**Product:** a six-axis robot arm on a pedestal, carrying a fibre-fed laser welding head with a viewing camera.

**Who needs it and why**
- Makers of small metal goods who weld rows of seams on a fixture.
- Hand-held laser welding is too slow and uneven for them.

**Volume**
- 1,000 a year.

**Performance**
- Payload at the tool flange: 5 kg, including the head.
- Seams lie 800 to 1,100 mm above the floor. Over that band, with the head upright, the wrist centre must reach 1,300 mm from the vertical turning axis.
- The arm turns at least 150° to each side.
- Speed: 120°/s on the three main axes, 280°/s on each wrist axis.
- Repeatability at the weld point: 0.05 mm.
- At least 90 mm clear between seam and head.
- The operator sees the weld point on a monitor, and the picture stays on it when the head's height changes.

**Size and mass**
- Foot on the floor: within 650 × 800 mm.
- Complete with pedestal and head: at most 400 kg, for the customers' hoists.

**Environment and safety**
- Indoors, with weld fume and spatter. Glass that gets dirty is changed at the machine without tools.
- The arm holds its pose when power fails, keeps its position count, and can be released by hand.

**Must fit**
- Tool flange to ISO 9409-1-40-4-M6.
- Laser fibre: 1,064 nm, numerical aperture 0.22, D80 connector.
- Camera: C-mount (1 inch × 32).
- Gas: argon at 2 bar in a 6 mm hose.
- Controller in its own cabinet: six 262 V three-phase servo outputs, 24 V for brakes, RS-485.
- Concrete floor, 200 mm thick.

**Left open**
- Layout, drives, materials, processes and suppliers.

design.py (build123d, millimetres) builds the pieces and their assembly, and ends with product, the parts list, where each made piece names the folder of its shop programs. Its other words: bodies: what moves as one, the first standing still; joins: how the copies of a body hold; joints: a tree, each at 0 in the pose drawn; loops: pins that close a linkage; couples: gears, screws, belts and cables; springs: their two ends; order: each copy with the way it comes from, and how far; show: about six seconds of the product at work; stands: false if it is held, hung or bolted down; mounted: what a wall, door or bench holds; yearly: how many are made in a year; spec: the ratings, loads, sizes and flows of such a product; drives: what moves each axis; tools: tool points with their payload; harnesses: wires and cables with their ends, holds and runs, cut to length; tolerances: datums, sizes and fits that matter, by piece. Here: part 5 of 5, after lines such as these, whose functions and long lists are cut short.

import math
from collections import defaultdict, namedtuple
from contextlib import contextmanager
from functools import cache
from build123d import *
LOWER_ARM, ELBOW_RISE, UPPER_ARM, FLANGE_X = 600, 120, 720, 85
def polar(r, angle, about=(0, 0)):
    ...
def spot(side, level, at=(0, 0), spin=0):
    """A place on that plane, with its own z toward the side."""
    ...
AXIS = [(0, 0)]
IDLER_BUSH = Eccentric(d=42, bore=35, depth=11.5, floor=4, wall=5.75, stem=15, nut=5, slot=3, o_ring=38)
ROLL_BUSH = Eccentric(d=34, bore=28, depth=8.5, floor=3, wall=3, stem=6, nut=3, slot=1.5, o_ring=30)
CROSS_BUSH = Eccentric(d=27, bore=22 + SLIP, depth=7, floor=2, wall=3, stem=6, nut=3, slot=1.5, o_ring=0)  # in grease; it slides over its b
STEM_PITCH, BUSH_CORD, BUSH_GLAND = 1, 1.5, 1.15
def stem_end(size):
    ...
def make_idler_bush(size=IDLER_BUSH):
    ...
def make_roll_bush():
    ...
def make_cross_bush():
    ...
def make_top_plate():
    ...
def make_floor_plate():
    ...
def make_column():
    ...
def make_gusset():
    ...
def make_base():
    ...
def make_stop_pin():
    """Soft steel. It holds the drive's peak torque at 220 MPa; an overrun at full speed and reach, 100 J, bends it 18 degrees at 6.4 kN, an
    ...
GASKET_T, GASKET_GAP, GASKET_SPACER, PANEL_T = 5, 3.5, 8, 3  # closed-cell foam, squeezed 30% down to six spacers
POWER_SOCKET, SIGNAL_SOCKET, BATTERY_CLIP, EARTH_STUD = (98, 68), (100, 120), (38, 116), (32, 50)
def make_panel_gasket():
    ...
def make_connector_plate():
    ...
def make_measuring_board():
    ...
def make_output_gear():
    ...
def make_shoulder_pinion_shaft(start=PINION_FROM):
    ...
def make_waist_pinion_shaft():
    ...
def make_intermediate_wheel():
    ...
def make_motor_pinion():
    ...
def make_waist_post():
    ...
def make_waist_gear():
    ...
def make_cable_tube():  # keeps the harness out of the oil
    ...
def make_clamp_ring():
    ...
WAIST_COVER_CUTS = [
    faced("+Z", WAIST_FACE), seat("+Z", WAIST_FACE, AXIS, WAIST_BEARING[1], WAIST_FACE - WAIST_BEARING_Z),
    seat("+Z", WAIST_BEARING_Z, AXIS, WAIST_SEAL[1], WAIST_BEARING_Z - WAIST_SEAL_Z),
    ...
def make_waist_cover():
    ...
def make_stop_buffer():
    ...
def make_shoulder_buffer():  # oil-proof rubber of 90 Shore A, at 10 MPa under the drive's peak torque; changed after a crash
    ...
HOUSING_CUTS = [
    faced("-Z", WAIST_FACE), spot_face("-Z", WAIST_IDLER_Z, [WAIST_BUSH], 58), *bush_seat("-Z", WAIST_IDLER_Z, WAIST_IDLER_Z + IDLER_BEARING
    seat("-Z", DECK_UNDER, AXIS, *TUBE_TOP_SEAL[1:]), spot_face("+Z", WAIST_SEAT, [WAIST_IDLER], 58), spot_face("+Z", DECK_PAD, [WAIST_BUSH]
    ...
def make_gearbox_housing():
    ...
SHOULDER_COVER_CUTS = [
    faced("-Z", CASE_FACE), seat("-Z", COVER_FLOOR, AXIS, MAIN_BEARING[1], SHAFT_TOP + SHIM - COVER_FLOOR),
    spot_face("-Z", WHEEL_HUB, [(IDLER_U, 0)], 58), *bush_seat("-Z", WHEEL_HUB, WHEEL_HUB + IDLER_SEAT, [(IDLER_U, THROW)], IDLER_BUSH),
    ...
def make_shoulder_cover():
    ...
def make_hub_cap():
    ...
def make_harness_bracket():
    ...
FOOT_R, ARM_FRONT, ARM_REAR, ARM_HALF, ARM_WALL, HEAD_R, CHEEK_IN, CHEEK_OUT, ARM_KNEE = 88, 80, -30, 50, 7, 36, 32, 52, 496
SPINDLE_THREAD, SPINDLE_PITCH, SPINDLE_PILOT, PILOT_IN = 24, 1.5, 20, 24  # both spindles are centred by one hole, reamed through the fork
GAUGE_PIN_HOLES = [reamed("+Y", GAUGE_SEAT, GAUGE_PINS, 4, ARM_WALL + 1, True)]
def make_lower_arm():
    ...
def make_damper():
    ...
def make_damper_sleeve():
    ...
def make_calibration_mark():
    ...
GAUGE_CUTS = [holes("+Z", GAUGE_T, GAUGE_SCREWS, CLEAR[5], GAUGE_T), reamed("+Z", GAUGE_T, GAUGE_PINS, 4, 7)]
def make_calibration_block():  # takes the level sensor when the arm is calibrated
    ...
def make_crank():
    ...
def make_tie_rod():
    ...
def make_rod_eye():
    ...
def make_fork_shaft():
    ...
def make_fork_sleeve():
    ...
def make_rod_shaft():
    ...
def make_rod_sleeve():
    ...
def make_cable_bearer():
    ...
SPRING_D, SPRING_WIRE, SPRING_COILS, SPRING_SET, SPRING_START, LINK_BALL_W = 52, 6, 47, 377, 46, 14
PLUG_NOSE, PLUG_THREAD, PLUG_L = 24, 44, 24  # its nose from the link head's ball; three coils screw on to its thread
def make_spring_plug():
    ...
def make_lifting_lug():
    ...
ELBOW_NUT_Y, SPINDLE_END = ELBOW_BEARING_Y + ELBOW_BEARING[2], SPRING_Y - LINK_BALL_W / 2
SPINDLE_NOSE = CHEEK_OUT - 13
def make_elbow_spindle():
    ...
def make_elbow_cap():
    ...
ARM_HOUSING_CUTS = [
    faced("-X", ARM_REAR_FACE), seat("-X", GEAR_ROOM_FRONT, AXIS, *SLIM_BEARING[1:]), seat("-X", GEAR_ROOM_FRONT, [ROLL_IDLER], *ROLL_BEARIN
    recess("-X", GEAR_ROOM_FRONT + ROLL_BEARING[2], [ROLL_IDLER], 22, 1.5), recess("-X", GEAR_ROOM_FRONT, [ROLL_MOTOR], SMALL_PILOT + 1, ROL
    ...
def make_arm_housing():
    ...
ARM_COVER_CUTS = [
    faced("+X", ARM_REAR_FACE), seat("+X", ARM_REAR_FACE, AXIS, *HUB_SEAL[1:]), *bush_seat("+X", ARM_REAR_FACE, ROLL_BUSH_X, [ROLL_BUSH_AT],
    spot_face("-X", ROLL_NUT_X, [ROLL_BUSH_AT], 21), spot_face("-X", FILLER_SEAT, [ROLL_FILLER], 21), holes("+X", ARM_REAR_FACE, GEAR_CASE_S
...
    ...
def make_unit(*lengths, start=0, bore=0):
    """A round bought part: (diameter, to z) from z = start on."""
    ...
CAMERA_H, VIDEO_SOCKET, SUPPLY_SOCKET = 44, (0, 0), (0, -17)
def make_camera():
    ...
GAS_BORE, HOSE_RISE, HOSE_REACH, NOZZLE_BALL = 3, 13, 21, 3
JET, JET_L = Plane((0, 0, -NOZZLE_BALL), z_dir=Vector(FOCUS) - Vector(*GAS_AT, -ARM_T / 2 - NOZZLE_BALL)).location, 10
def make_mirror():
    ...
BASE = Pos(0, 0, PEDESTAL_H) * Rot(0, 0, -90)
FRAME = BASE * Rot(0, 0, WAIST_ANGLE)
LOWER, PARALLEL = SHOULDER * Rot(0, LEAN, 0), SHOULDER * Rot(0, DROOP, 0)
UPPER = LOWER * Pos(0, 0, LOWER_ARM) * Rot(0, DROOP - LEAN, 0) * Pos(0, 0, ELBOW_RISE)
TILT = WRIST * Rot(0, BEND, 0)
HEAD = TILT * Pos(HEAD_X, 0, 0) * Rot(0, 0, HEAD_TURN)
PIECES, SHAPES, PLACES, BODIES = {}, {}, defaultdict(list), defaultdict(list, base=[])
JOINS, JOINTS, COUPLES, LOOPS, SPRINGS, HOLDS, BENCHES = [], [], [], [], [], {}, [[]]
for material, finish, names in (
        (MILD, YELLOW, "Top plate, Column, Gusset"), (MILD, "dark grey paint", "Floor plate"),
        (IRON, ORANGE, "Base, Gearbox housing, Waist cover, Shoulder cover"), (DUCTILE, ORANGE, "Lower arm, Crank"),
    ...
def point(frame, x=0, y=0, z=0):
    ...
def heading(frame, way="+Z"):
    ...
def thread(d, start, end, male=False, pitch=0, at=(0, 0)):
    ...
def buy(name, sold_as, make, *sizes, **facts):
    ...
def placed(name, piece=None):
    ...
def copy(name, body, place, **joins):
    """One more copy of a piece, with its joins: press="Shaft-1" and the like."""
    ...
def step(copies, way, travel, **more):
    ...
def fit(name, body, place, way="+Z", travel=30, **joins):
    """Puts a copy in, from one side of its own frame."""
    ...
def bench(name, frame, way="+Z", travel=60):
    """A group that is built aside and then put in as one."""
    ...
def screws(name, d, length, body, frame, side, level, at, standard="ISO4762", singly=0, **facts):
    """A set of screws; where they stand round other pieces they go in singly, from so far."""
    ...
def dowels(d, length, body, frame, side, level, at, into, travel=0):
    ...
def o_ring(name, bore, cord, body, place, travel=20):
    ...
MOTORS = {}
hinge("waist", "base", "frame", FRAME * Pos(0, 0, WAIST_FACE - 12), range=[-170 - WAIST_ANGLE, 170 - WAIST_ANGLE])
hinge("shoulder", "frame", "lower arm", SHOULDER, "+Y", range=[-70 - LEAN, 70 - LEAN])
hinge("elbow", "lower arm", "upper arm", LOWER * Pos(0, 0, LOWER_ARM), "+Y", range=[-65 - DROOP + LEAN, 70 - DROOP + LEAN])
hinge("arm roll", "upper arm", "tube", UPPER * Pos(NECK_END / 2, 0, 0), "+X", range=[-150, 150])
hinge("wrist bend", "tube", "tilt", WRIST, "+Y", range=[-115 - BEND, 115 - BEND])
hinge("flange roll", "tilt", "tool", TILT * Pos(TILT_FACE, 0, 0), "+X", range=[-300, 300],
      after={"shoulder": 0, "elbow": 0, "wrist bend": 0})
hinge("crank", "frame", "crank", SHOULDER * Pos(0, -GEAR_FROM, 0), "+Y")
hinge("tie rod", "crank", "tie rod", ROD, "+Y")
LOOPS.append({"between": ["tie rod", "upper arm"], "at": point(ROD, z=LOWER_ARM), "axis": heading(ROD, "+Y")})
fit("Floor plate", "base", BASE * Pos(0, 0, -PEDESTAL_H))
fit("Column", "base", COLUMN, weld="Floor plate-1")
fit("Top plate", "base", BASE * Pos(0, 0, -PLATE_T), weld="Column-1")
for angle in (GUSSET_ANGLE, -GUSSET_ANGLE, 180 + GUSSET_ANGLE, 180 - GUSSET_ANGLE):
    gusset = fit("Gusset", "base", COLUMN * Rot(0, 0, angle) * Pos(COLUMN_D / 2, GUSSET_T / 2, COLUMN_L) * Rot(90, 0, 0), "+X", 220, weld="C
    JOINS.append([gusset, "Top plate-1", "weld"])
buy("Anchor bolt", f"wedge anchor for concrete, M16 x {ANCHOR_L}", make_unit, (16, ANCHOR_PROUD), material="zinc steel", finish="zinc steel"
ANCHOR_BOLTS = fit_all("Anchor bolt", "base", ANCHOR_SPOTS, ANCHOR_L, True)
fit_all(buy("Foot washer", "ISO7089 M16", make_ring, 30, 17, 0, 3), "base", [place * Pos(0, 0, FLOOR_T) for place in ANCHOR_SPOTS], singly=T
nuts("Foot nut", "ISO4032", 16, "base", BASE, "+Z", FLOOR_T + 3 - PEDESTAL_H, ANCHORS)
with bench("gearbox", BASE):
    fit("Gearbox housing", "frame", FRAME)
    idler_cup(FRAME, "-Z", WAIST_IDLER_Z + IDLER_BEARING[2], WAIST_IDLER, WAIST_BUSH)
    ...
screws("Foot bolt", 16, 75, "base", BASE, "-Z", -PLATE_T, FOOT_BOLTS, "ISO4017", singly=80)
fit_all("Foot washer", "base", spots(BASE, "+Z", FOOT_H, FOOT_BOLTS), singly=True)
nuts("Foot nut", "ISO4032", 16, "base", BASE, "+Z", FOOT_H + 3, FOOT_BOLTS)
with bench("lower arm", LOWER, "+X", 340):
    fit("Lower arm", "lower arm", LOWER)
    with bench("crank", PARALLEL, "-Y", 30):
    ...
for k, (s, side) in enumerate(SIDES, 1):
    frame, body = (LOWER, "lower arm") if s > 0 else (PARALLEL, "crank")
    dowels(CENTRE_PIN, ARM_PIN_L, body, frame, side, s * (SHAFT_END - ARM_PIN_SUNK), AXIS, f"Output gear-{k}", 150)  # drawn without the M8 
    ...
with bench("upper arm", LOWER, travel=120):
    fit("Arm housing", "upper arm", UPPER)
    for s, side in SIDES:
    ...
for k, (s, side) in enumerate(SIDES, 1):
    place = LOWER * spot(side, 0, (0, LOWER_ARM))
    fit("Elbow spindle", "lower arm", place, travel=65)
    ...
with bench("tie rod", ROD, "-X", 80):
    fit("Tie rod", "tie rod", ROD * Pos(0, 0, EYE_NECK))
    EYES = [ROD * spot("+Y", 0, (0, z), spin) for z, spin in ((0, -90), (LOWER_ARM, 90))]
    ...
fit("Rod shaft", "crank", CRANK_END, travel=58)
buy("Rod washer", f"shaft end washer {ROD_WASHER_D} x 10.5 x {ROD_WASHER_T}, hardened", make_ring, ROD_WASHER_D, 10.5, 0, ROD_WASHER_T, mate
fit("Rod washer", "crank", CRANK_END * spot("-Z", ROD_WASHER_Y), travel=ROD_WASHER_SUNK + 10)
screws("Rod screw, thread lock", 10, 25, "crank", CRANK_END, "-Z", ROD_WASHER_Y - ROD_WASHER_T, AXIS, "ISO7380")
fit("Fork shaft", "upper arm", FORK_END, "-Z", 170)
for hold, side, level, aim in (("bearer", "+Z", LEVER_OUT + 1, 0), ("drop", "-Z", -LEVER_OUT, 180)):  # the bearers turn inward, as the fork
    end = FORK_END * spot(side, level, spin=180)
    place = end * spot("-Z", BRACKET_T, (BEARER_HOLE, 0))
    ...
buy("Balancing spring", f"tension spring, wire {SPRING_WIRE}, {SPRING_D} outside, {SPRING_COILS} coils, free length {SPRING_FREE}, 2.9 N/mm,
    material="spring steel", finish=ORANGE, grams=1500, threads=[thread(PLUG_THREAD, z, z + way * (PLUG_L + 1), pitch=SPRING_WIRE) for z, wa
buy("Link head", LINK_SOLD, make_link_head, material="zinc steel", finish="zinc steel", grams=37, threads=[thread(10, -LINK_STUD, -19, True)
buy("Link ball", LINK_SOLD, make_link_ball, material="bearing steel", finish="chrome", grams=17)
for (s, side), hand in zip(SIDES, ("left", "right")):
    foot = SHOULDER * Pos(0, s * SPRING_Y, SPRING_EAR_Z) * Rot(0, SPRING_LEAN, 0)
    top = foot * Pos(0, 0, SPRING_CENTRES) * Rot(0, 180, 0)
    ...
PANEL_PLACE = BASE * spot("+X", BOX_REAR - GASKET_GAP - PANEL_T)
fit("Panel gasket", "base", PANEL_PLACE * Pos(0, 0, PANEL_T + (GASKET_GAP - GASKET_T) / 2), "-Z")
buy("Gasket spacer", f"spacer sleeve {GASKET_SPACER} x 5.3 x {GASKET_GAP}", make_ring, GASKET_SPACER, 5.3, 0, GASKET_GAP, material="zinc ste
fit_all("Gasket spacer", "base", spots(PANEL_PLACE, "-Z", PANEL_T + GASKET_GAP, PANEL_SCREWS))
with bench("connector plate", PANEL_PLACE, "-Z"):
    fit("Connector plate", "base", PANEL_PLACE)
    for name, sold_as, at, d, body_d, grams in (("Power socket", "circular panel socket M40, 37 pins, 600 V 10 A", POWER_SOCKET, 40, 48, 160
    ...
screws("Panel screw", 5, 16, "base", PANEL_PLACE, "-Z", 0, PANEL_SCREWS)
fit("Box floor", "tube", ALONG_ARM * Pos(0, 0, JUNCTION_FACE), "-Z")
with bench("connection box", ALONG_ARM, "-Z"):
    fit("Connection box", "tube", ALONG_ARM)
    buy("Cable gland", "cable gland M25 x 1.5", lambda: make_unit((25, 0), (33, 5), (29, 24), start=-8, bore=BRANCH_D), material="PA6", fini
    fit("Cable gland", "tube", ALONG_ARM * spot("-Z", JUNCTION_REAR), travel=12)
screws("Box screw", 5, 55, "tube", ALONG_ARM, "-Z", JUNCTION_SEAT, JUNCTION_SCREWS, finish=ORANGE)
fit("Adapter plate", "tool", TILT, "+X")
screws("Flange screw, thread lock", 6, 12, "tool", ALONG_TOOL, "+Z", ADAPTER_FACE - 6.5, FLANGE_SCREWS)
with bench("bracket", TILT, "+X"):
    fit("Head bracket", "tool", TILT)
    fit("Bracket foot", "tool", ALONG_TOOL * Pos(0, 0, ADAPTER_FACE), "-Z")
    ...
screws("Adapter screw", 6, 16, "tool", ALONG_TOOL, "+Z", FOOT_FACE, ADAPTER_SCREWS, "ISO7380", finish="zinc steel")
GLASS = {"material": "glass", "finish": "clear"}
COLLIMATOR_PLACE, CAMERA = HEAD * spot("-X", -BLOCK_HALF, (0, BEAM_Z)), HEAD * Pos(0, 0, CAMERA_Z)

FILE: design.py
with bench("laser head", TILT, "+X", 120):
    fit("Head block", "tool", HEAD)
    place = HEAD * spot("+X", MITRE_X, (0, BEAM_Z))
    dowels(3, 8, "tool", place, "+Z", HOLDER_SEAT - MITRE_X - 4.5, HOLDER_PIN, "Head block-1")
    with bench("mirror", place):
        fit("Mirror holder", "tool", place)
        fit(buy("Mirror", "elliptical dichroic mirror, reflects 1064 nm at 45 degrees", make_mirror, **GLASS), "tool", place, "-Z", 40, glue="Mirror holder-1")
    fit("Head lid", "tool", HEAD * spot("+X", LID_X + LID_GAP))
    screws("Lid screw", 3, 12, "tool", HEAD, "+X", BLOCK_HALF + LID_GAP, LID_SCREWS, "ISO7380", finish="zinc steel")
    fit("Lens barrel", "tool", HEAD, "-Z")
    fit(buy("Focus lens", f"quartz lens 30 mm, f {FOCAL_LENGTH} mm, coated for 1064 nm", make_ring, LENS_D, 0, 0, LENS_T, 0.5, **GLASS), "tool", HEAD * Pos(0, 0, LENS_Z), "-Z")
    o_ring("Lens O-ring", APERTURE, 2, "tool", HEAD * spot("-Z", LENS_Z - LENS_CUSHION / 2), 30)
    fit("Lens ring", "tool", HEAD, "-Z")
    with bench("window", HEAD, "-Z"):
        fit("Window holder", "tool", HEAD)
        fit(buy("Protective window", "quartz window 30 x 2, coated for 1064 nm", make_ring, LENS_D, 0, 0, WINDOW_T, 0.5, **GLASS), "tool", HEAD * Pos(0, 0, WINDOW_Z))
        o_ring("Lens O-ring", APERTURE, 2, "tool", HEAD * Pos(0, 0, WINDOW_Z + WINDOW_T + LENS_CUSHION / 2), 30)
        fit("Lens spacer", "tool", HEAD)
    with bench("collimator", COLLIMATOR_PLACE):
        fit("Collimator barrel", "tool", COLLIMATOR_PLACE)
        buy("Collimator lens", f"quartz lens 30 mm, aspheric, f {COLLIMATOR_F} mm, coated for 1064 nm", make_ring, LENS_D, 0, 0, LENS_T, 0.5, **GLASS)
        fit("Collimator lens", "tool", COLLIMATOR_PLACE * spot("-Z", COLLIMATOR_SEAT), travel=35, glue="Collimator barrel-1")
        buy("Fibre socket", "D80 fibre connector, M10 x 1", lambda: make_unit((10, 0), (16, 6), (11, 16), start=-12, bore=4), material="stainless steel 304", finish="steel",
            threads=[thread(10, 0, -12, True, 1)])
        with bench("fibre socket", COLLIMATOR_PLACE, travel=30):
            fit("Fibre socket", "tool", COLLIMATOR_PLACE * Pos(0, 0, COLLIMATOR_L))
            buy("Fibre lock nut", f"hexagon lock nut M10 x 1, {FIBRE_NUT} thick", make_nut, 10, FIBRE_NUT, material="brass", finish="nickel", threads=[thread(10, 0, FIBRE_NUT, pitch=1)])
            fit("Fibre lock nut", "tool", COLLIMATOR_PLACE * Pos(0, 0, COLLIMATOR_END), "-Z", 12)
    fit("Eyepiece barrel", "tool", HEAD)
    screws("Eyepiece screw", 3, 6, "tool", HEAD, "+Z", EYEPIECE_FOOT, EYEPIECE_SCREWS, "ISO7380", 35, finish="zinc steel")  # their heads lock its foot
    fit(buy("Camera lens", f"achromat 20 mm, f {CAMERA_F} mm", make_ring, 20, 0, 0, LENS_T, 0.5, **GLASS), "tool", HEAD * Pos(0, 0, CAMERA_LENS_Z), glue="Eyepiece barrel-1")
    place = HEAD * Rot(0, 0, -30)
    with bench("camera tube", place):
        fit("Camera tube", "tool", place)
        fit(buy("Camera filter", "infrared blocking filter, in a 20 x 6 ring", make_ring, 20, 0, 0, 6, 0.5, **GLASS), "tool", place * Pos(0, 0, FILTER_Z))
        for cut in CAMERA_TUBE_CUTS:
            screws("Filter screw", 3, 4, "tool", place, cut.side, 14, cut.at, "ISO7380", finish="zinc steel")
    buy("Thumb screw", "knurled thumb screw M4 x 12", lambda: make_unit((4, 12), (10, 17)), material="stainless steel 304", finish="chrome", threads=[thread(4, 0, 12, True)])
    for angle in (0, 90, 180, 270):
        fit("Thumb screw", "tool", HEAD * Rot(0, 0, angle) * spot("+X", TUBE_NECK / 2, (0, THUMB_Z)), travel=12)
    fit(buy("Camera", "CCD video camera 12 V 2 W, C-mount, BNC output", make_camera, material="aluminium", finish="#f4f2ea paint", grams=160, threads=[thread(C_MOUNT, 0, 7, pitch=C_PITCH)]), "tool", CAMERA)
fit("Clamp cap", "tool", TILT, "+X", clamp="Lens barrel-1")
JOINS.append(["Head bracket-1", "Lens barrel-1", "clamp"])
screws("Clamp screw", 6, 25, "tool", TILT, "+X", CAP_EAR, CLAMP_BOLTS, finish="zinc steel")
screws("Clamp set screw", 6, 10, "tool", TILT, "+X", HEAD_X + BARREL_D / 2 + 10, AXIS, "ISO7380", finish="zinc steel")
TIE = UPPER * spot("+X", TIE_X, spin=TIE_ANGLE)
buy("Cable tie", "double-loop cable tie 4.8 x 450", make_cable_tie, material="PA6", finish="white plastic", flexible=True)
step([copy("Cable tie", "tube", TIE, tie="Tubular shaft-1")], None, 0, in_place="tied")
HOLDS["tie"] = {"by": "Cable tie-1", "at": point(TIE, *TIE_EYE), "along": heading(TIE)}


def close_bores(cuts, kind, position):
    return [{"at": point(spot(cut.side, cut.level, at), z=-cut.depth / 2), "d": cut.size, "size": "H7", "position": position}
            for cut in cuts if position and cut.kind == kind and cut.fit for at in cut.at]


# Bearing seats that set the gears' centres are fine bored, and blind dowel holes jig bored: the position zone of each
SEAT_TOLERANCES = {name: {"general": "ISO 2768-mK", "features": close_bores(cuts, "recess", seats) + close_bores(cuts, "hole", pins)} for name, cuts, seats, pins in (
    ("Gearbox housing", HOUSING_CUTS, 0.04, None), ("Shoulder cover", SHOULDER_COVER_CUTS, 0.04, None), ("Waist cover", WAIST_COVER_CUTS, 0.04, None),
    ("Arm housing", ARM_HOUSING_CUTS, 0.05, None), ("Arm cover", ARM_COVER_CUTS, 0.04, None), ("Wrist housing", WRIST_CUTS, 0.04, 0.02),
    ("Wrist cover", WRIST_COVER_CUTS, 0.04, 0.02), ("Lower arm", GAUGE_PIN_HOLES, None, 0.02), ("Calibration block", GAUGE_CUTS, None, 0.02),
    ("Belt housing", BELT_HOUSING_CUTS, 0.04, 0.02), ("Motor plate", MOTOR_PLATE_CUTS, 0.04, 0.02))}

# Threads of made pieces
for name, threads in {
        **{name: [thread(size.stem, stem_end(size), -size.floor - 2, True, STEM_PITCH)] for name, size in (("Idler bush", IDLER_BUSH), ("Roll bush", ROLL_BUSH), ("Cross bush", CROSS_BUSH))},
        "Trunnion": [thread(TRUNNION_THREAD, TRUNNION_Y, TRUNNION_PILOT_Y, True, TRUNNION_PITCH)],
        "Tilt housing": [{**thread(TRUNNION_THREAD, 0, 0, pitch=TRUNNION_PITCH), "from": [0, -TRUNNION_PILOT_Y, 0], "to": [0, TILT_THREAD.depth - TRUNNION_PILOT_Y, 0]}],
        "Elbow spindle": [thread(SPINDLE_THREAD, SPINDLE_NOSE, CHEEK_OUT - 3, True, SPINDLE_PITCH), thread(25, ELBOW_NUT_Y + 8, ELBOW_NUT_Y, True, SPINDLE_PITCH)],
        "Lower arm": [{**thread(SPINDLE_THREAD, 0, 0, pitch=SPINDLE_PITCH), "from": [0, s * CHEEK_OUT, LOWER_ARM], "to": [0, s * (SPINDLE_NOSE - 2.5), LOWER_ARM]} for s in (1, -1)],
        "Spring plug": [thread(10, PLUG_NOSE, PLUG_NOSE + 28), thread(PLUG_THREAD, SPRING_START + PLUG_L, SPRING_START + SPRING_WIRE, True, SPRING_WIRE)],
        "Lens ring": [thread(PORT, LENS_RING_Z + 5, LENS_RING_Z, True, PORT_PITCH)],
        "Lens barrel": [thread(PORT, BLOCK_UNDER + PORT_L, BLOCK_UNDER + 3, True, PORT_PITCH), thread(PORT, BARREL_END, BARREL_END + PORT_L + 7, pitch=PORT_PITCH)],
        "Window holder": [thread(PORT, BARREL_END + PORT_L, BARREL_END + 3, True, PORT_PITCH)], "Eyepiece barrel": [thread(PORT, BLOCK_TOP - PORT_L, BLOCK_TOP - 3, True, PORT_PITCH)],
        "Collimator barrel": [thread(PORT, -PORT_L, -3, True, PORT_PITCH)], "Camera tube": [thread(C_MOUNT, CAMERA_Z + 4.5, CAMERA_Z + 1.6, True, C_PITCH)],
        "Head block": [thread(PORT, BLOCK_TOP, BLOCK_TOP - PORT_L, pitch=PORT_PITCH), thread(PORT, BLOCK_UNDER, BLOCK_UNDER + PORT_L, pitch=PORT_PITCH),
                       {**thread(PORT, 0, 0, pitch=PORT_PITCH), "from": [-BLOCK_HALF, 0, BEAM_Z], "to": [PORT_L - BLOCK_HALF, 0, BEAM_Z]}]}.items():
    PIECES[name]["threads"] = threads

# ---------------------------------------------------------------- wiring
# The controller stands in its own cabinet; its stop circuit opens the motor contactors and drops the brakes.
# Power socket: six three-phase outputs of its drive units, 262 V, 2.4 A (7 A peak) for axes 1 to 3, 1.1 and 0.8 A for 4 to 6, each with
#   its earth and its brake's return, 0.5 A: pins 1 to 30. All brakes are fed from the controller's switched 24 V on pin 31, 3 A.
#   For release by hand a box with its own 24 V battery takes the place of the controller's plug: it feeds pin 31, and each of its
#   six spring-return buttons closes one brake's return, on pin 5, 10, 15, 20, 25 or 30.
# Signal socket: 24 V, 0.3 A, and RS-485 to the measuring board (J7), which makes its own 12, 5 and 3.3 V and reads the resolvers on J1 to J6.
#   Pin 7 of these takes each cable's screen, through the board's standoffs, to the connector plate.
# Battery: 3.6 V to J8 keeps the board pulsing the resolvers and counting turns. Camera: 12 V, 0.2 A from the monitor, and video back. Fibre and gas come from the cell.
# Pin 37 of the power socket earths the connector plate, and through its screws the base; pin 36 earths the lower arm, and each motor's core its own link.
# Outside the connector box each motor has two sheathed cables of its own, for power and feedback, with earthed screens.
WIRING = "Connector plate-1"


def way_in(frame, *points):
    return [point(frame, *p) for p in points]


def plug(on, by, frame, at=(0, 0, 0), out="+Z", **more):
    return {"on": on, "by": by, "at": point(frame, *at), "out": heading(frame, out), **more}


def breakout(frame, at, along, **more):
    return {"at": point(frame, *at), "along": heading(frame, along), **more}


def on_board(number):
    return {"board": "Measuring board-1", "ref": f"J{number}"}


ARM_ENDS = {"power": plug(WIRING, "M40 37", PANEL_PLACE, (*POWER_SOCKET, 12), drawn="Power socket-1"),
            "earth": plug("Earth stud-1", "ring M5", PANEL_PLACE, (*EARTH_STUD, PANEL_T), "+X", row=heading(PANEL_PLACE)),
            "brakes": breakout(BASE, (-290, 95, 110), "+Z", by="splice"), "sheaths": breakout(BASE, (-298, 7, 44), (*polar(1, -25), 0), by="strip"),
            "box": breakout(UPPER, (JUNCTION_REAR + 10, 0, 0), "+X", by="strip", body="tube"),
            "bond": plug("Earth screw-1", "ring M5", BOND, out="+X", row=heading(BOND))}
HEAD_HOLDS = {name: HOLDS[name] for name in ("tie", "bearer", "drop", "cheek")}
ARM_HOLDS = {name: hold for name, hold in HOLDS.items() if name not in ("battery", *HEAD_HOLDS)}
ARM_HOLDS["panel"] = breakout(BASE, (-292, 62, 60), "-Y")
ARM_WIRES = [["PE", "power.37", "earth.1", "0.75 mm2 green-yellow", 0], ["PE", "power.36", "bond.1", "1 mm2 PTFE flex green-yellow", 0],
             ["BRAKE+", "power.31", "brakes.1", "0.5 mm2 PTFE red", 3]]
ARM_CABLES, TAILS = [], [["panel", 120, "earth"], ["panel", 70, "brakes"], ["shin", 50, "bond"], ["gland", 18, "box"]]
MOTOR_TAILS = [(170, 57, 70), (150, 101, 89), (140, 77, 108), (130, 54, 72), (135, 70, 85), (135, 70, 105)]  # to the board, the power plug and the feedback plug

for k, (axis, (case, rotor, place, size)) in enumerate(MOTORS.items(), 1):
    if size.box:
        for kind, by, at in zip("mr", ("M17 8", "M12 8"), BOX_SOCKETS):
            ARM_ENDS[f"{kind}{k}"] = plug(case, by, place, (*at, size.shield), "-Z")
        s = {"shoulder": 1, "crank": -1}.get(axis)
        ARM_HOLDS[f"fork{k}"] = breakout(FRAME, (-22, s * 180, 256), (*polar(1, s * 35), 0)) if s else breakout(place, (BOX_SOCKETS[0][0], -8 * (size is ARM_MOTOR), size.shield - 105), "+Z")
    else:
        for kind, by, at in zip("mr", ("Micro-Fit 2x4", "JST PH 7"), REAR_SOCKETS):
            ARM_ENDS[f"{kind}{k}"] = plug(case, by, place, (*at, size.length), row=heading(place, "+Y"), fitted_in_place=True, keyed="by axis number")
    ARM_ENDS[f"j{k}"] = {**on_board(k), "keyed": "by axis number"}
    forks = [f"fork{k}"] * 2 if size.box else ["box", "gland"]
    TAILS += [[start, length, f"{kind}{k}"] for start, length, kind in zip(["base", *forks], MOTOR_TAILS[k - 1], "jmr")]
    amps = 2.4 if size is MAIN_MOTOR else 1.1 if size.box else 0.8
    cores = ((f"U{k}", 1, "black", amps), (f"V{k}", 2, "brown", amps), (f"W{k}", 3, "grey", amps), ("PE", 4, "green-yellow", 0), (f"BRAKE-{k}", 8, "blue", 0.5), ("BRAKE+", 7, "red", 0.5))
    area, d = (0.5, 7.2) if size is MAIN_MOTOR else (0.25, 6.1)
    ARM_WIRES += [[net, "brakes.1" if net == "BRAKE+" else f"power.{5 * k - 4 + n}", f"sheaths.{6 * k - 5 + n}", f"{area} mm2 PTFE flex {colour}", load] for n, (net, pin, colour, load) in enumerate(cores)]
    end, pins = (f"m{k}", [core[1] for core in cores]) if size.box else ("box", range(6 * k - 29, 6 * k - 23))
    ARM_CABLES.append({"kind": f"6x{area} screened robot cable", "d": d, "from": "sheaths", "to": end,
                       "cores": [[net, str(6 * k - 5 + n), str(pins[n]), colour, load] for n, (net, pin, colour, load) in enumerate(cores)]})
    if not size.box:  # the sheaths end inside the connection box
        ARM_WIRES += [[net, f"box.{at}", f"m{k}.{pin}", f"{area} mm2 PTFE flex {colour}", load] for at, (net, pin, colour, load) in zip(pins, cores)]
    signals = ("EXC+", "EXC-", f"SIN{k}+", f"SIN{k}-", f"COS{k}+", f"COS{k}-", "SCREEN")
    ARM_CABLES.append({"kind": "6x0.08 screened robot cable", "d": 4, "from": f"j{k}", "to": f"r{k}",  # three twisted pairs
                       "cores": [[net, str(n), str(n), colour, 0.02] for n, (net, colour) in enumerate(zip(signals, ("white", "brown", "green", "yellow", "grey", "pink", "screen")), 1)]})
ARM_HOLDS["gland"] = breakout(UPPER, (JUNCTION_REAR - 8, 0, 0), "+X", by="Cable gland-1")
# Through the waist the cables lie loose and greased, laid with the axis at zero, and are free from the connector box to the top of the bracket.
ARM_RUNS = [["base", 655, *way_in(BASE, (-160, 0, 30), (-50, 0, 22), (0, 0, 75), (0, 4, 240)), "deck"]] + [{"via": via, "cover": "braid"} for via in (
    ["power", 80, "panel", 65, "sheaths", 31, "base"],
    ["deck", 365, *way_in(FRAME, (-45, 16, 445), (-90, 12, 400), (-105, 0, 310), (-160, -5, 266)), "fork1"],
    ["deck", 335, *way_in(FRAME, (-32, 45, 450), (-70, 68, 400), (-66, 62, 320), (-56, 70, 275)), "left", 85, "fork2"],
    ["deck", 345, *way_in(FRAME, (-45, 8, 440), (-82, 6, 390), (-80, -5, 310), (-58, -60, 268)), "right", 85, "fork3"],
    ["deck", 415, *way_in(FRAME, (20, 16, 445), (110, 14, 460)), *way_in(LOWER, (35, 16, 60)), "shin", 215, "knee"],
    ["knee", 355, *way_in(LOWER, (30, 14, 520), (-15, 14, 590)), "lever", 565, *way_in(UPPER, (-200, 22, -160), (-330, 50, -165), (-430, 50, -90), (-410, 10, -8)), "gland"],
    ["knee", 350, *way_in(LOWER, (30, -5, 520), (-15, -14, 590)), "prong", 260, *way_in(UPPER, (-150, -55, -162), (-140, -90, -150), (-90, -92, -100)), "ear", 98, "fork4"])]


def trailing(*points):
    """Where a lead rises to the cabinet that carries the monitor, gas valve and laser."""
    return {"by": "open", "at": point(FRAME, *points[-1]), "out": heading(FRAME, (Vector(points[-2]) - Vector(points[-1])).normalized())}


# The head's leads hang in loops over the wrist, run from a tie on the tube to the cable bearers on the fork and a clip beside the crank motor,
# and hang to the floor in a bight, which gives what they need to follow the waist round the pedestal
WHITE_DROP = [(112, -235, 170), (95, -295, 10), (110, -330, -300), (170, -380, -500), (330, -400, -580), (490, -390, -500), (570, -380, -300), (590, -380, -50)]
GREEN_DROP = [(120, -265, 170), (130, -390, 0), (220, -560, -360), (350, -670, -550), (520, -730, -590), (690, -760, -480), (790, -780, -230), (820, -790, 80)]
HEAD_ENDS = {"video": plug("Camera-1", "BNC", CAMERA, (*VIDEO_SOCKET, CAMERA_H)), "supply": plug("Camera-1", "barrel", CAMERA, (*SUPPLY_SOCKET, CAMERA_H)),
             "fibre": plug("Collimator barrel-1", "push-pull", COLLIMATOR_PLACE, (0, 0, COLLIMATOR_L + 16), drawn="Fibre socket-1"),
             "gas": plug("Gas elbow-1", "fitting", GAS_ELBOW, (HOSE_REACH, 0, HOSE_RISE), "+X"), "monitor": trailing(*WHITE_DROP), "laser": trailing(*GREEN_DROP)}
HEAD_RUNS = [
    ["video", 880, *way_in(TILT, (295, 5, 240), (265, 40, 262), (255, 90, 238), (250, 130, 190), (225, 150, 139), (130, 145, 100), (-63, 100, 95), (-200, 60, 120)), "tie"],
    ["supply", 900, *way_in(TILT, (310, -20, 222), (280, 15, 205), (250, 80, 145), (215, 130, 118), (75, 135, 100), (-178, 70, 112)), "tie"],
    ["fibre", 810, *way_in(TILT, (80, -80, 70), (-35, -65, 105), (-15, 50, 122), (-35, 145, 135), (-140, 108, 125), (-210, 62, 122)), "tie"],
    ["gas", 730, *way_in(TILT, (245, -28, 24), (195, 14, 30), (120, 36, 46), (40, 55, 80), (-30, 70, 130), (-110, 80, 140), (-190, 68, 120)), "tie"],
    ["tie", 770, *way_in(UPPER, (320, 66, -62), (170, 84, -130), (60, 118, -150), (-30, 138, -152), (-120, 132, -150), (-195, 102, -141)), "bearer"],
    ["bearer", 98, "drop", 1030, *way_in(FRAME, (-15, -185, 1090), (35, -230, 800), (105, -225, 500)), "cheek"],
    ["cheek", 1680, *way_in(FRAME, *WHITE_DROP[:-1]), "monitor"], ["cheek", 1970, *way_in(FRAME, *GREEN_DROP[:-1]), "laser"]]
HEAD_CABLES = [{"kind": "white coax robot cable", "d": 6, "from": "video", "to": "monitor"}, {"kind": "2x0.25 black robot cable", "d": 3, "amps": 0.2, "from": "supply", "to": "monitor"},
               {"kind": "clear PU hose 6x4", "d": 6, "from": "gas", "to": "monitor"}, {"kind": "green fibre robot cable", "d": 6, "from": "fibre", "to": "laser"}]

HARNESSES = [
    {"name": "Arm harness", "after": "Spring lock nut-2", "ends": ARM_ENDS, "holds": ARM_HOLDS, "runs": ARM_RUNS + TAILS, "wires": ARM_WIRES, "cables": ARM_CABLES},
    {"name": "Signal lead", "after": "Earth stud-1", "runs": [{"via": ["socket", 130, "board"], "cover": "twisted"}],
     "ends": {"socket": plug(WIRING, "M23 12", PANEL_PLACE, (*SIGNAL_SOCKET, 12), drawn="Signal socket-1"), "board": on_board(7)},
     "wires": [[net, f"socket.{n}", f"board.{n}", f"AWG24 {colour}", 0.3] for n, (net, colour) in enumerate((("+24V", "red"), ("GND", "black"), ("BUS_A", "white"), ("BUS_B", "blue")), 1)]},
    {"name": "Battery lead", "after": "Earth stud-1", "runs": [{"via": ["cell", 70, "board"], "cover": "twisted"}],
     "ends": {"cell": plug("Battery-1", "lead", BATTERY, out="-Z"), "board": on_board(8)},
     "wires": [["VBAT", "cell.1", "board.1", "AWG26 red", 0.01], ["GND", "cell.2", "board.2", "AWG26 black", 0.01]]},
    {"name": "Head leads", "ends": HEAD_ENDS, "holds": HEAD_HOLDS, "runs": HEAD_RUNS, "cables": HEAD_CABLES},
]


if __name__ == "__main__":
    assembly = Compound(children=[
        *placed("Floor plate", make_floor_plate()),  # Floor plate
        *placed("Column", make_column()),  # Column
        *placed("Top plate", make_top_plate()),  # Top plate
        *placed("Gusset", make_gusset()),  # Gusset
        *placed("Anchor bolt"),  # Anchor bolt
        *placed("Foot washer"),  # Foot washer
        *placed("Foot nut"),  # Foot nut
        *placed("Gearbox housing", make_gearbox_housing()),  # Gearbox housing
        *placed("Idler bush O-ring"),  # Idler bush O-ring
        *placed("Idler bush", make_idler_bush()),  # Idler bush
        *placed("Idler bush nut, thread lock"),  # Idler bush nut, thread lock
        *placed("Idler bearing outer ring"),  # Idler bearing outer ring
        *placed("Idler bearing inner ring"),  # Idler bearing inner ring
        *placed("Cable tube seal"),  # Cable tube seal
        *placed("Waist cover", make_waist_cover()),  # Waist cover
        *placed("Stop buffer", make_stop_buffer()),  # Stop buffer
        *placed("Waist seal"),  # Waist seal
        *placed("Waist bearing outer ring"),  # Waist bearing outer ring
        *placed("Waist bearing inner ring"),  # Waist bearing inner ring
        *placed("Waist outer shim"),  # Waist outer shim
        *placed("Clamp ring", make_clamp_ring()),  # Clamp ring
        *placed("Cap screw M6 x 20"),  # Cap screw M6 x 20
        *placed("Waist post", make_waist_post()),  # Waist post
        *placed("Waist inner shim"),  # Waist inner shim
        *placed("Post O-ring"),  # Post O-ring
        *placed("Idler shim"),  # Idler shim
        *placed("Spring pin 8 x 20"),  # Spring pin 8 x 20
        *placed("Waist gear", make_waist_gear()),  # Waist gear
        *placed("Post screw"),  # Post screw
        *placed("Cable tube", make_cable_tube()),  # Cable tube
        *placed("Waist pinion shaft", make_waist_pinion_shaft()),  # Waist pinion shaft
        *placed("Parallel key"),  # Parallel key
        *placed("Intermediate wheel", make_intermediate_wheel()),  # Intermediate wheel
        *placed("Dowel 8 x 20"),  # Dowel 8 x 20
        *placed("Waist cover screw"),  # Waist cover screw
        *placed("Plug ring"),  # Plug ring
        *placed("Oil plug"),  # Oil plug
        *placed("Motor O-ring"),  # Motor O-ring
        *placed("Main motor stator"),  # Main motor stator
        *placed("Main motor rotor"),  # Main motor rotor
        *placed("Main motor brake"),  # Main motor brake
        *placed("Main motor resolver"),  # Main motor resolver
        *placed("Motor pinion", make_motor_pinion()),  # Motor pinion
        *placed("Motor cover", make_motor_cover()),  # Motor cover
        *placed("Motor cover screw"),  # Motor cover screw
        *placed("Motor screw M6"),  # Motor screw M6
        *placed("Shoulder seal"),  # Shoulder seal
        *placed("Shoulder bearing outer ring"),  # Shoulder bearing outer ring
        *placed("Shoulder bearing inner ring"),  # Shoulder bearing inner ring
        *placed("Output gear", make_output_gear()),  # Output gear
        *placed("Shoulder pinion shaft", make_shoulder_pinion_shaft()),  # Shoulder pinion shaft
        *placed("Shoulder cover", make_shoulder_cover()),  # Shoulder cover
        *placed("Shoulder shim"),  # Shoulder shim
        *placed("Shoulder cover screw"),  # Shoulder cover screw
        *placed("Nose seal"),  # Nose seal
        *placed("Shoulder buffer", make_shoulder_buffer()),  # Shoulder buffer
        *placed("Harness bracket", make_harness_bracket()),  # Harness bracket
        *placed("Clip spacer"),  # Clip spacer
        *placed("Trunk clip"),  # Trunk clip
        *placed("Clip screw M5 x 50, thread lock"),  # Clip screw M5 x 50, thread lock
        *placed("Lock nut M5"),  # Lock nut M5
        *placed("Clip screw M5 x 10, thread lock"),  # Clip screw M5 x 10, thread lock
        *placed("Branch clip"),  # Branch clip
        *placed("Lead clip"),  # Lead clip
        *placed("Clip screw M5 x 45, thread lock"),  # Clip screw M5 x 45, thread lock
        *placed("Base", make_base()),  # Base
        *placed("Base screw"),  # Base screw
        *placed("Cable liner"),  # Cable liner
        *placed("Stop pin", make_stop_pin()),  # Stop pin
        *placed("Foot bolt"),  # Foot bolt
        *placed("Lower arm", make_lower_arm()),  # Lower arm
        *placed("Crank", make_crank()),  # Crank
        *placed("Slim bearing outer ring"),  # Slim bearing outer ring
        *placed("Slim bearing inner ring"),  # Slim bearing inner ring
        *placed("Damper", make_damper()),  # Damper
        *placed("Damper sleeve", make_damper_sleeve()),  # Damper sleeve
        *placed("Damper screw"),  # Damper screw
        *placed("Calibration mark", make_calibration_mark()),  # Calibration mark
        *placed("Mark screw, thread lock"),  # Mark screw, thread lock
        *placed("Dowel 4 x 12"),  # Dowel 4 x 12
        *placed("Calibration block", make_calibration_block()),  # Calibration block
        *placed("Block screw"),  # Block screw
        *placed("Side screw"),  # Side screw
        *placed("Arm clip"),  # Arm clip
        *placed("Earth screw"),  # Earth screw
        *placed("Dowel 16 x 40"),  # Dowel 16 x 40
        *placed("Spring pin 10 x 40"),  # Spring pin 10 x 40
        *placed("Arm screw"),  # Arm screw
        *placed("Hub cap", make_hub_cap()),  # Hub cap
        *placed("Arm housing", make_arm_housing()),  # Arm housing
        *placed("Elbow seal"),  # Elbow seal
        *placed("Tubular shaft", make_tubular_shaft()),  # Tubular shaft
        *placed("Seal sleeve", make_seal_sleeve()),  # Seal sleeve
        *placed("Tube seal"),  # Tube seal
        *placed("Tube shim"),  # Tube shim
        *placed("Tube O-ring"),  # Tube O-ring
        *placed("Spring pin 6 x 24"),  # Spring pin 6 x 24
        *placed("Tube gear", make_tube_gear()),  # Tube gear
        *placed("Spring pin 10 x 28"),  # Spring pin 10 x 28
        *placed("Roll buffer"),  # Roll buffer
        *placed("Spring pin 6 x 20"),  # Spring pin 6 x 20
        *placed("Roll pinion shaft", make_roll_pinion_shaft()),  # Roll pinion shaft
        *placed("Roll wheel", make_roll_wheel()),  # Roll wheel
        *placed("Roll bearing outer ring"),  # Roll bearing outer ring
        *placed("Roll bearing inner ring"),  # Roll bearing inner ring
        *placed("Hub screw"),  # Hub screw
        *placed("Roll motor gasket", make_roll_motor_gasket()),  # Roll motor gasket
        *placed("Roll motor stator"),  # Roll motor stator
        *placed("Roll motor rotor"),  # Roll motor rotor
        *placed("Roll motor brake"),  # Roll motor brake
        *placed("Roll motor resolver"),  # Roll motor resolver
        *placed("Roll motor cover", make_roll_motor_cover()),  # Roll motor cover
        *placed("Motor screw M5"),  # Motor screw M5
        *placed("Arm cover", make_arm_cover()),  # Arm cover
        *placed("Hub seal"),  # Hub seal
        *placed("Roll bush O-ring"),  # Roll bush O-ring
        *placed("Roll bush", make_roll_bush()),  # Roll bush
        *placed("Bush nut, thread lock"),  # Bush nut, thread lock
        *placed("Roll shim"),  # Roll shim
        *placed("Arm cover screw"),  # Arm cover screw
        *placed("Lever screw"),  # Lever screw
        *placed("Roll clip"),  # Roll clip
        *placed("Belt housing", make_belt_housing()),  # Belt housing
        *placed("Pulley bearing outer ring"),  # Pulley bearing outer ring
        *placed("Pulley bearing inner ring"),  # Pulley bearing inner ring
        *placed("Pulley shaft", make_pulley_shaft()),  # Pulley shaft
        *placed("Drive shaft", make_drive_shaft()),  # Drive shaft
        *placed("Spring pin 3 x 14"),  # Spring pin 3 x 14
        *placed("Keeper washer"),  # Keeper washer
        *placed("Pulley keeper screw, thread lock"),  # Pulley keeper screw, thread lock
        *placed("Belt housing screw"),  # Belt housing screw
        *placed("Shaft guide", make_shaft_guide()),  # Shaft guide
        *placed("Shaft pulley"),  # Shaft pulley
        *placed("Set screw M4 x 16, thread lock"),  # Set screw M4 x 16, thread lock
        *placed("Timing belt"),  # Timing belt
        *placed("Pulley spacer"),  # Pulley spacer
        *placed("Tail bearing outer ring"),  # Tail bearing outer ring
        *placed("Tail bearing inner ring"),  # Tail bearing inner ring
        *placed("Dowel 4 x 14"),  # Dowel 4 x 14
        *placed("Motor plate", make_motor_plate()),  # Motor plate
        *placed("Wrist motor stator"),  # Wrist motor stator
        *placed("Wrist motor rotor"),  # Wrist motor rotor
        *placed("Wrist motor brake"),  # Wrist motor brake
        *placed("Wrist motor resolver"),  # Wrist motor resolver
        *placed("Motor pulley"),  # Motor pulley
        *placed("Set screw M4 x 4, thread lock"),  # Set screw M4 x 4, thread lock
        *placed("Motor nut"),  # Motor nut
        *placed("Drive unit screw"),  # Drive unit screw
        *placed("Window plug"),  # Window plug
        *placed("Wrist housing", make_wrist_housing()),  # Wrist housing
        *placed("Tilt housing", make_tilt_housing()),  # Tilt housing
        *placed("Nose bearing"),  # Nose bearing
        *placed("Tilt gear", make_tilt_gear()),  # Tilt gear
        *placed("Tilt bearing outer ring"),  # Tilt bearing outer ring
        *placed("Tilt bearing inner ring"),  # Tilt bearing inner ring
        *placed("Cross shaft", make_cross_shaft()),  # Cross shaft
        *placed("Bevel gear"),  # Bevel gear
        *placed("Spring pin 2 x 10"),  # Spring pin 2 x 10
        *placed("Cross spacer", make_cross_spacer()),  # Cross spacer
        *placed("Cross shim"),  # Cross shim
        *placed("Cross bearing outer ring"),  # Cross bearing outer ring
        *placed("Cross bearing inner ring"),  # Cross bearing inner ring
        *placed("Spring pin 4 x 32"),  # Spring pin 4 x 32
        *placed("Tilt gear screw"),  # Tilt gear screw
        *placed("Trunnion", make_trunnion()),  # Trunnion
        *placed("Trunnion shim"),  # Trunnion shim
        *placed("Trunnion spacer", make_trunnion_spacer()),  # Trunnion spacer
        *placed("Trunnion bearing"),  # Trunnion bearing
        *placed("Thrust washer"),  # Thrust washer
        *placed("Turn gear", make_turn_gear()),  # Turn gear
        *placed("Mitre shim"),  # Mitre shim
        *placed("Mitre gear"),  # Mitre gear
        *placed("Spring pin 4 x 20"),  # Spring pin 4 x 20
        *placed("Input shaft", make_input_shaft()),  # Input shaft
        *placed("Input bearing outer ring"),  # Input bearing outer ring
        *placed("Input bearing inner ring"),  # Input bearing inner ring
        *placed("Input shim"),  # Input shim
        *placed("Bevel pinion"),  # Bevel pinion
        *placed("Dowel 3 x 14"),  # Dowel 3 x 14
        *placed("Keeper screw, thread lock"),  # Keeper screw, thread lock
        *placed("Bearing carrier", make_bearing_carrier()),  # Bearing carrier
        *placed("Flange bearing outer ring"),  # Flange bearing outer ring
        *placed("Flange bearing inner ring"),  # Flange bearing inner ring
        *placed("Flange shim"),  # Flange shim
        *placed("Flange seal"),  # Flange seal
        *placed("Tool flange", make_tool_flange()),  # Tool flange
        *placed("Carrier shim"),  # Carrier shim
        *placed("Mitre bearing outer ring"),  # Mitre bearing outer ring
        *placed("Mitre bearing inner ring"),  # Mitre bearing inner ring
        *placed("Carrier screw"),  # Carrier screw
        *placed("Dowel 4 x 10"),  # Dowel 4 x 10
        *placed("Wrist cover", make_wrist_cover()),  # Wrist cover
        *placed("Cross bush", make_cross_bush()),  # Cross bush
        *placed("Wrist cover screw"),  # Wrist cover screw
        *placed("Wrist cap", make_wrist_cap()),  # Wrist cap
        *placed("Wrist cap screw"),  # Wrist cap screw
        *placed("Wrist screw"),  # Wrist screw
        *placed("Elbow spindle", make_elbow_spindle()),  # Elbow spindle
        *placed("Elbow bearing outer ring"),  # Elbow bearing outer ring
        *placed("Elbow bearing inner ring"),  # Elbow bearing inner ring
        *placed("Spindle lock nut, thread lock"),  # Spindle lock nut, thread lock
        *placed("Elbow cap", make_elbow_cap()),  # Elbow cap
        *placed("Tie rod", make_tie_rod()),  # Tie rod
        *placed("Rod eye", make_rod_eye()),  # Rod eye
        *placed("Rod bearing outer ring"),  # Rod bearing outer ring
        *placed("Rod bearing inner ring"),  # Rod bearing inner ring
        *placed("Rod circlip"),  # Rod circlip
        *placed("Rod sleeve", make_rod_sleeve()),  # Rod sleeve
        *placed("Fork sleeve", make_fork_sleeve()),  # Fork sleeve
        *placed("Rod shaft", make_rod_shaft()),  # Rod shaft
        *placed("Rod washer"),  # Rod washer
        *placed("Rod screw, thread lock"),  # Rod screw, thread lock
        *placed("Fork shaft", make_fork_shaft()),  # Fork shaft
        *placed("Cable bearer", make_cable_bearer()),  # Cable bearer
        *placed("Clip screw M5 x 16, thread lock"),  # Clip screw M5 x 16, thread lock
        *placed("Fork screw, thread lock"),  # Fork screw, thread lock
        *placed("Balancing spring"),  # Balancing spring
        *placed("Spring plug", make_spring_plug()),  # Spring plug
        *placed("Link head"),  # Link head
        *placed("Link ball"),  # Link ball
        *placed("Link jam nut"),  # Link jam nut
        *placed("Spring top screw, thread lock"),  # Spring top screw, thread lock
        *placed("Lifting lug", make_lifting_lug()),  # Lifting lug
        *placed("Lug washer"),  # Lug washer
        *placed("Spring foot screw"),  # Spring foot screw
        *placed("Spring lock nut"),  # Spring lock nut
        *placed("Panel gasket", make_panel_gasket()),  # Panel gasket
        *placed("Gasket spacer"),  # Gasket spacer
        *placed("Connector plate", make_connector_plate()),  # Connector plate
        *placed("Power socket"),  # Power socket
        *placed("Power socket nut"),  # Power socket nut
        *placed("Signal socket"),  # Signal socket
        *placed("Signal socket nut"),  # Signal socket nut
        *placed("Board standoff"),  # Board standoff
        *placed("Standoff screw"),  # Standoff screw
        *placed("Measuring board", make_measuring_board()),  # Measuring board
        *placed("Board screw"),  # Board screw
        *placed("Battery clip"),  # Battery clip
        *placed("Battery"),  # Battery
        *placed("Earth stud"),  # Earth stud
        *placed("Panel screw"),  # Panel screw
        *placed("Box floor", make_box_floor()),  # Box floor
        *placed("Connection box", make_connection_box()),  # Connection box
        *placed("Cable gland"),  # Cable gland
        *placed("Box screw"),  # Box screw
        *placed("Dowel 6 x 12"),  # Dowel 6 x 12
        *placed("Adapter plate", make_adapter_plate()),  # Adapter plate
        *placed("Flange screw, thread lock"),  # Flange screw, thread lock
        *placed("Head bracket", make_head_bracket()),  # Head bracket
        *placed("Bracket foot", make_bracket_foot()),  # Bracket foot
        *placed("Bracket screw"),  # Bracket screw
        *placed("Bracket strap", make_bracket_strap()),  # Bracket strap
        *placed("Strap bolt"),  # Strap bolt
        *placed("Adapter screw"),  # Adapter screw
        *placed("Gas elbow"),  # Gas elbow
        *placed("Gas nozzle"),  # Gas nozzle
        *placed("Head block", make_head_block()),  # Head block
        *placed("Dowel 3 x 8"),  # Dowel 3 x 8
        *placed("Mirror holder", make_mirror_holder()),  # Mirror holder
        *placed("Mirror"),  # Mirror
        *placed("Head lid", make_head_lid()),  # Head lid
        *placed("Lid screw"),  # Lid screw
        *placed("Lens barrel", make_lens_barrel()),  # Lens barrel
        *placed("Focus lens"),  # Focus lens
        *placed("Lens O-ring"),  # Lens O-ring
        *placed("Lens ring", make_lens_ring()),  # Lens ring
        *placed("Window holder", make_window_holder()),  # Window holder
        *placed("Protective window"),  # Protective window
        *placed("Lens spacer", make_lens_spacer()),  # Lens spacer
        *placed("Collimator barrel", make_collimator_barrel()),  # Collimator barrel
        *placed("Collimator lens"),  # Collimator lens
        *placed("Fibre socket"),  # Fibre socket
        *placed("Fibre lock nut"),  # Fibre lock nut
        *placed("Eyepiece barrel", make_eyepiece_barrel()),  # Eyepiece barrel
        *placed("Eyepiece screw"),  # Eyepiece screw
        *placed("Camera lens"),  # Camera lens
        *placed("Camera tube", make_camera_tube()),  # Camera tube
        *placed("Camera filter"),  # Camera filter
        *placed("Filter screw"),  # Filter screw
        *placed("Thumb screw"),  # Thumb screw
        *placed("Camera"),  # Camera
        *placed("Clamp cap", make_clamp_cap()),  # Clamp cap
        *placed("Clamp screw"),  # Clamp screw
        *placed("Clamp set screw"),  # Clamp set screw
        *placed("Cable tie"),  # Cable tie
    ])

product = {
    "name": "Six-axis industrial robot arm with laser welding head",
    "yearly": 1000,
    "pieces": PIECES,
    "bodies": dict(BODIES),
    "joins": JOINS,
    "joints": JOINTS,
    "loops": LOOPS,
    "couples": COUPLES,
    "springs": SPRINGS,
    "harnesses": HARNESSES,
    "order": BENCHES[0],
    # Axes 1 to 3: 2.5 N m x 150 x 0.91. At full reach weight and payload ask 390 N m of the shoulder, of which the springs take 190.
    # Axes 5 and 6 are held below their motors' torque by the controller, to spare the wrist's gears.
    "drives": [{"joint": joint, "by": list(MOTORS[axis][:2]), "rated": rated, "peak": peak, "speed": speed, "brake": True, **more}
               for joint, axis, rated, peak, speed, more in (
                   ("waist", "waist", 340, 700, 120, {}), ("shoulder", "shoulder", 340, 700, 120, {}), ("elbow", "crank", 340, 700, 120, {"with": "shoulder"}),
                   ("arm roll", "arm roll", 50, 110, 280, {}), ("wrist bend", "wrist bend", 20, 40, 280, {}), ("flange roll", "flange roll", 6, 15, 280, {"with": "wrist bend"}))],
    "tools": [{"on": "Tool flange-1", "at": point(TILT, FLANGE_X), "payload_kg": 5}],
    # Dowel holes of a case and its cover are reamed together; each piece's program shows them at their finished size
    "tolerances": {**SEAT_TOLERANCES, "together": [["Gearbox housing", "Shoulder cover"], ["Gearbox housing", "Waist cover"], ["Arm housing", "Arm cover"], ["Belt housing", "Motor plate"]]},
    "stands": False,
    "mounted": ["Floor plate-1", *ANCHOR_BOLTS],
    "show": [
        {"move": {"waist": -14, "shoulder": 20, "elbow": -18, "arm roll": 0, "wrist bend": -2, "flange roll": 0}, "seconds": 1.2},
        {"move": {"waist": 32, "shoulder": 10, "elbow": -2, "arm roll": 0, "wrist bend": -8, "flange roll": 0}, "seconds": 1.6, "steady": True},
        {"move": {"waist": 70, "shoulder": 20, "elbow": -18, "arm roll": 0, "wrist bend": -2, "flange roll": 0}, "seconds": 1.4, "steady": True},
        {"move": {"waist": 40, "shoulder": -15, "elbow": -70, "arm roll": 60, "wrist bend": 75, "flange roll": -70}, "seconds": 1.5},
        {"move": {"waist": 0, "shoulder": 0, "elbow": 0, "arm roll": 0, "wrist bend": 0, "flange roll": 0}, "seconds": 1.3}],
    "spec": {"grams": 225000 + 135000 + 2000,
             "flows": [{"of": "argon", "bar": 2, "in": point(GAS_ELBOW, HOSE_REACH - 2, 0, HOSE_RISE), "out": point(GAS_NOZZLE * JET, z=JET_L - 2), "bore": 2.5}]},
}
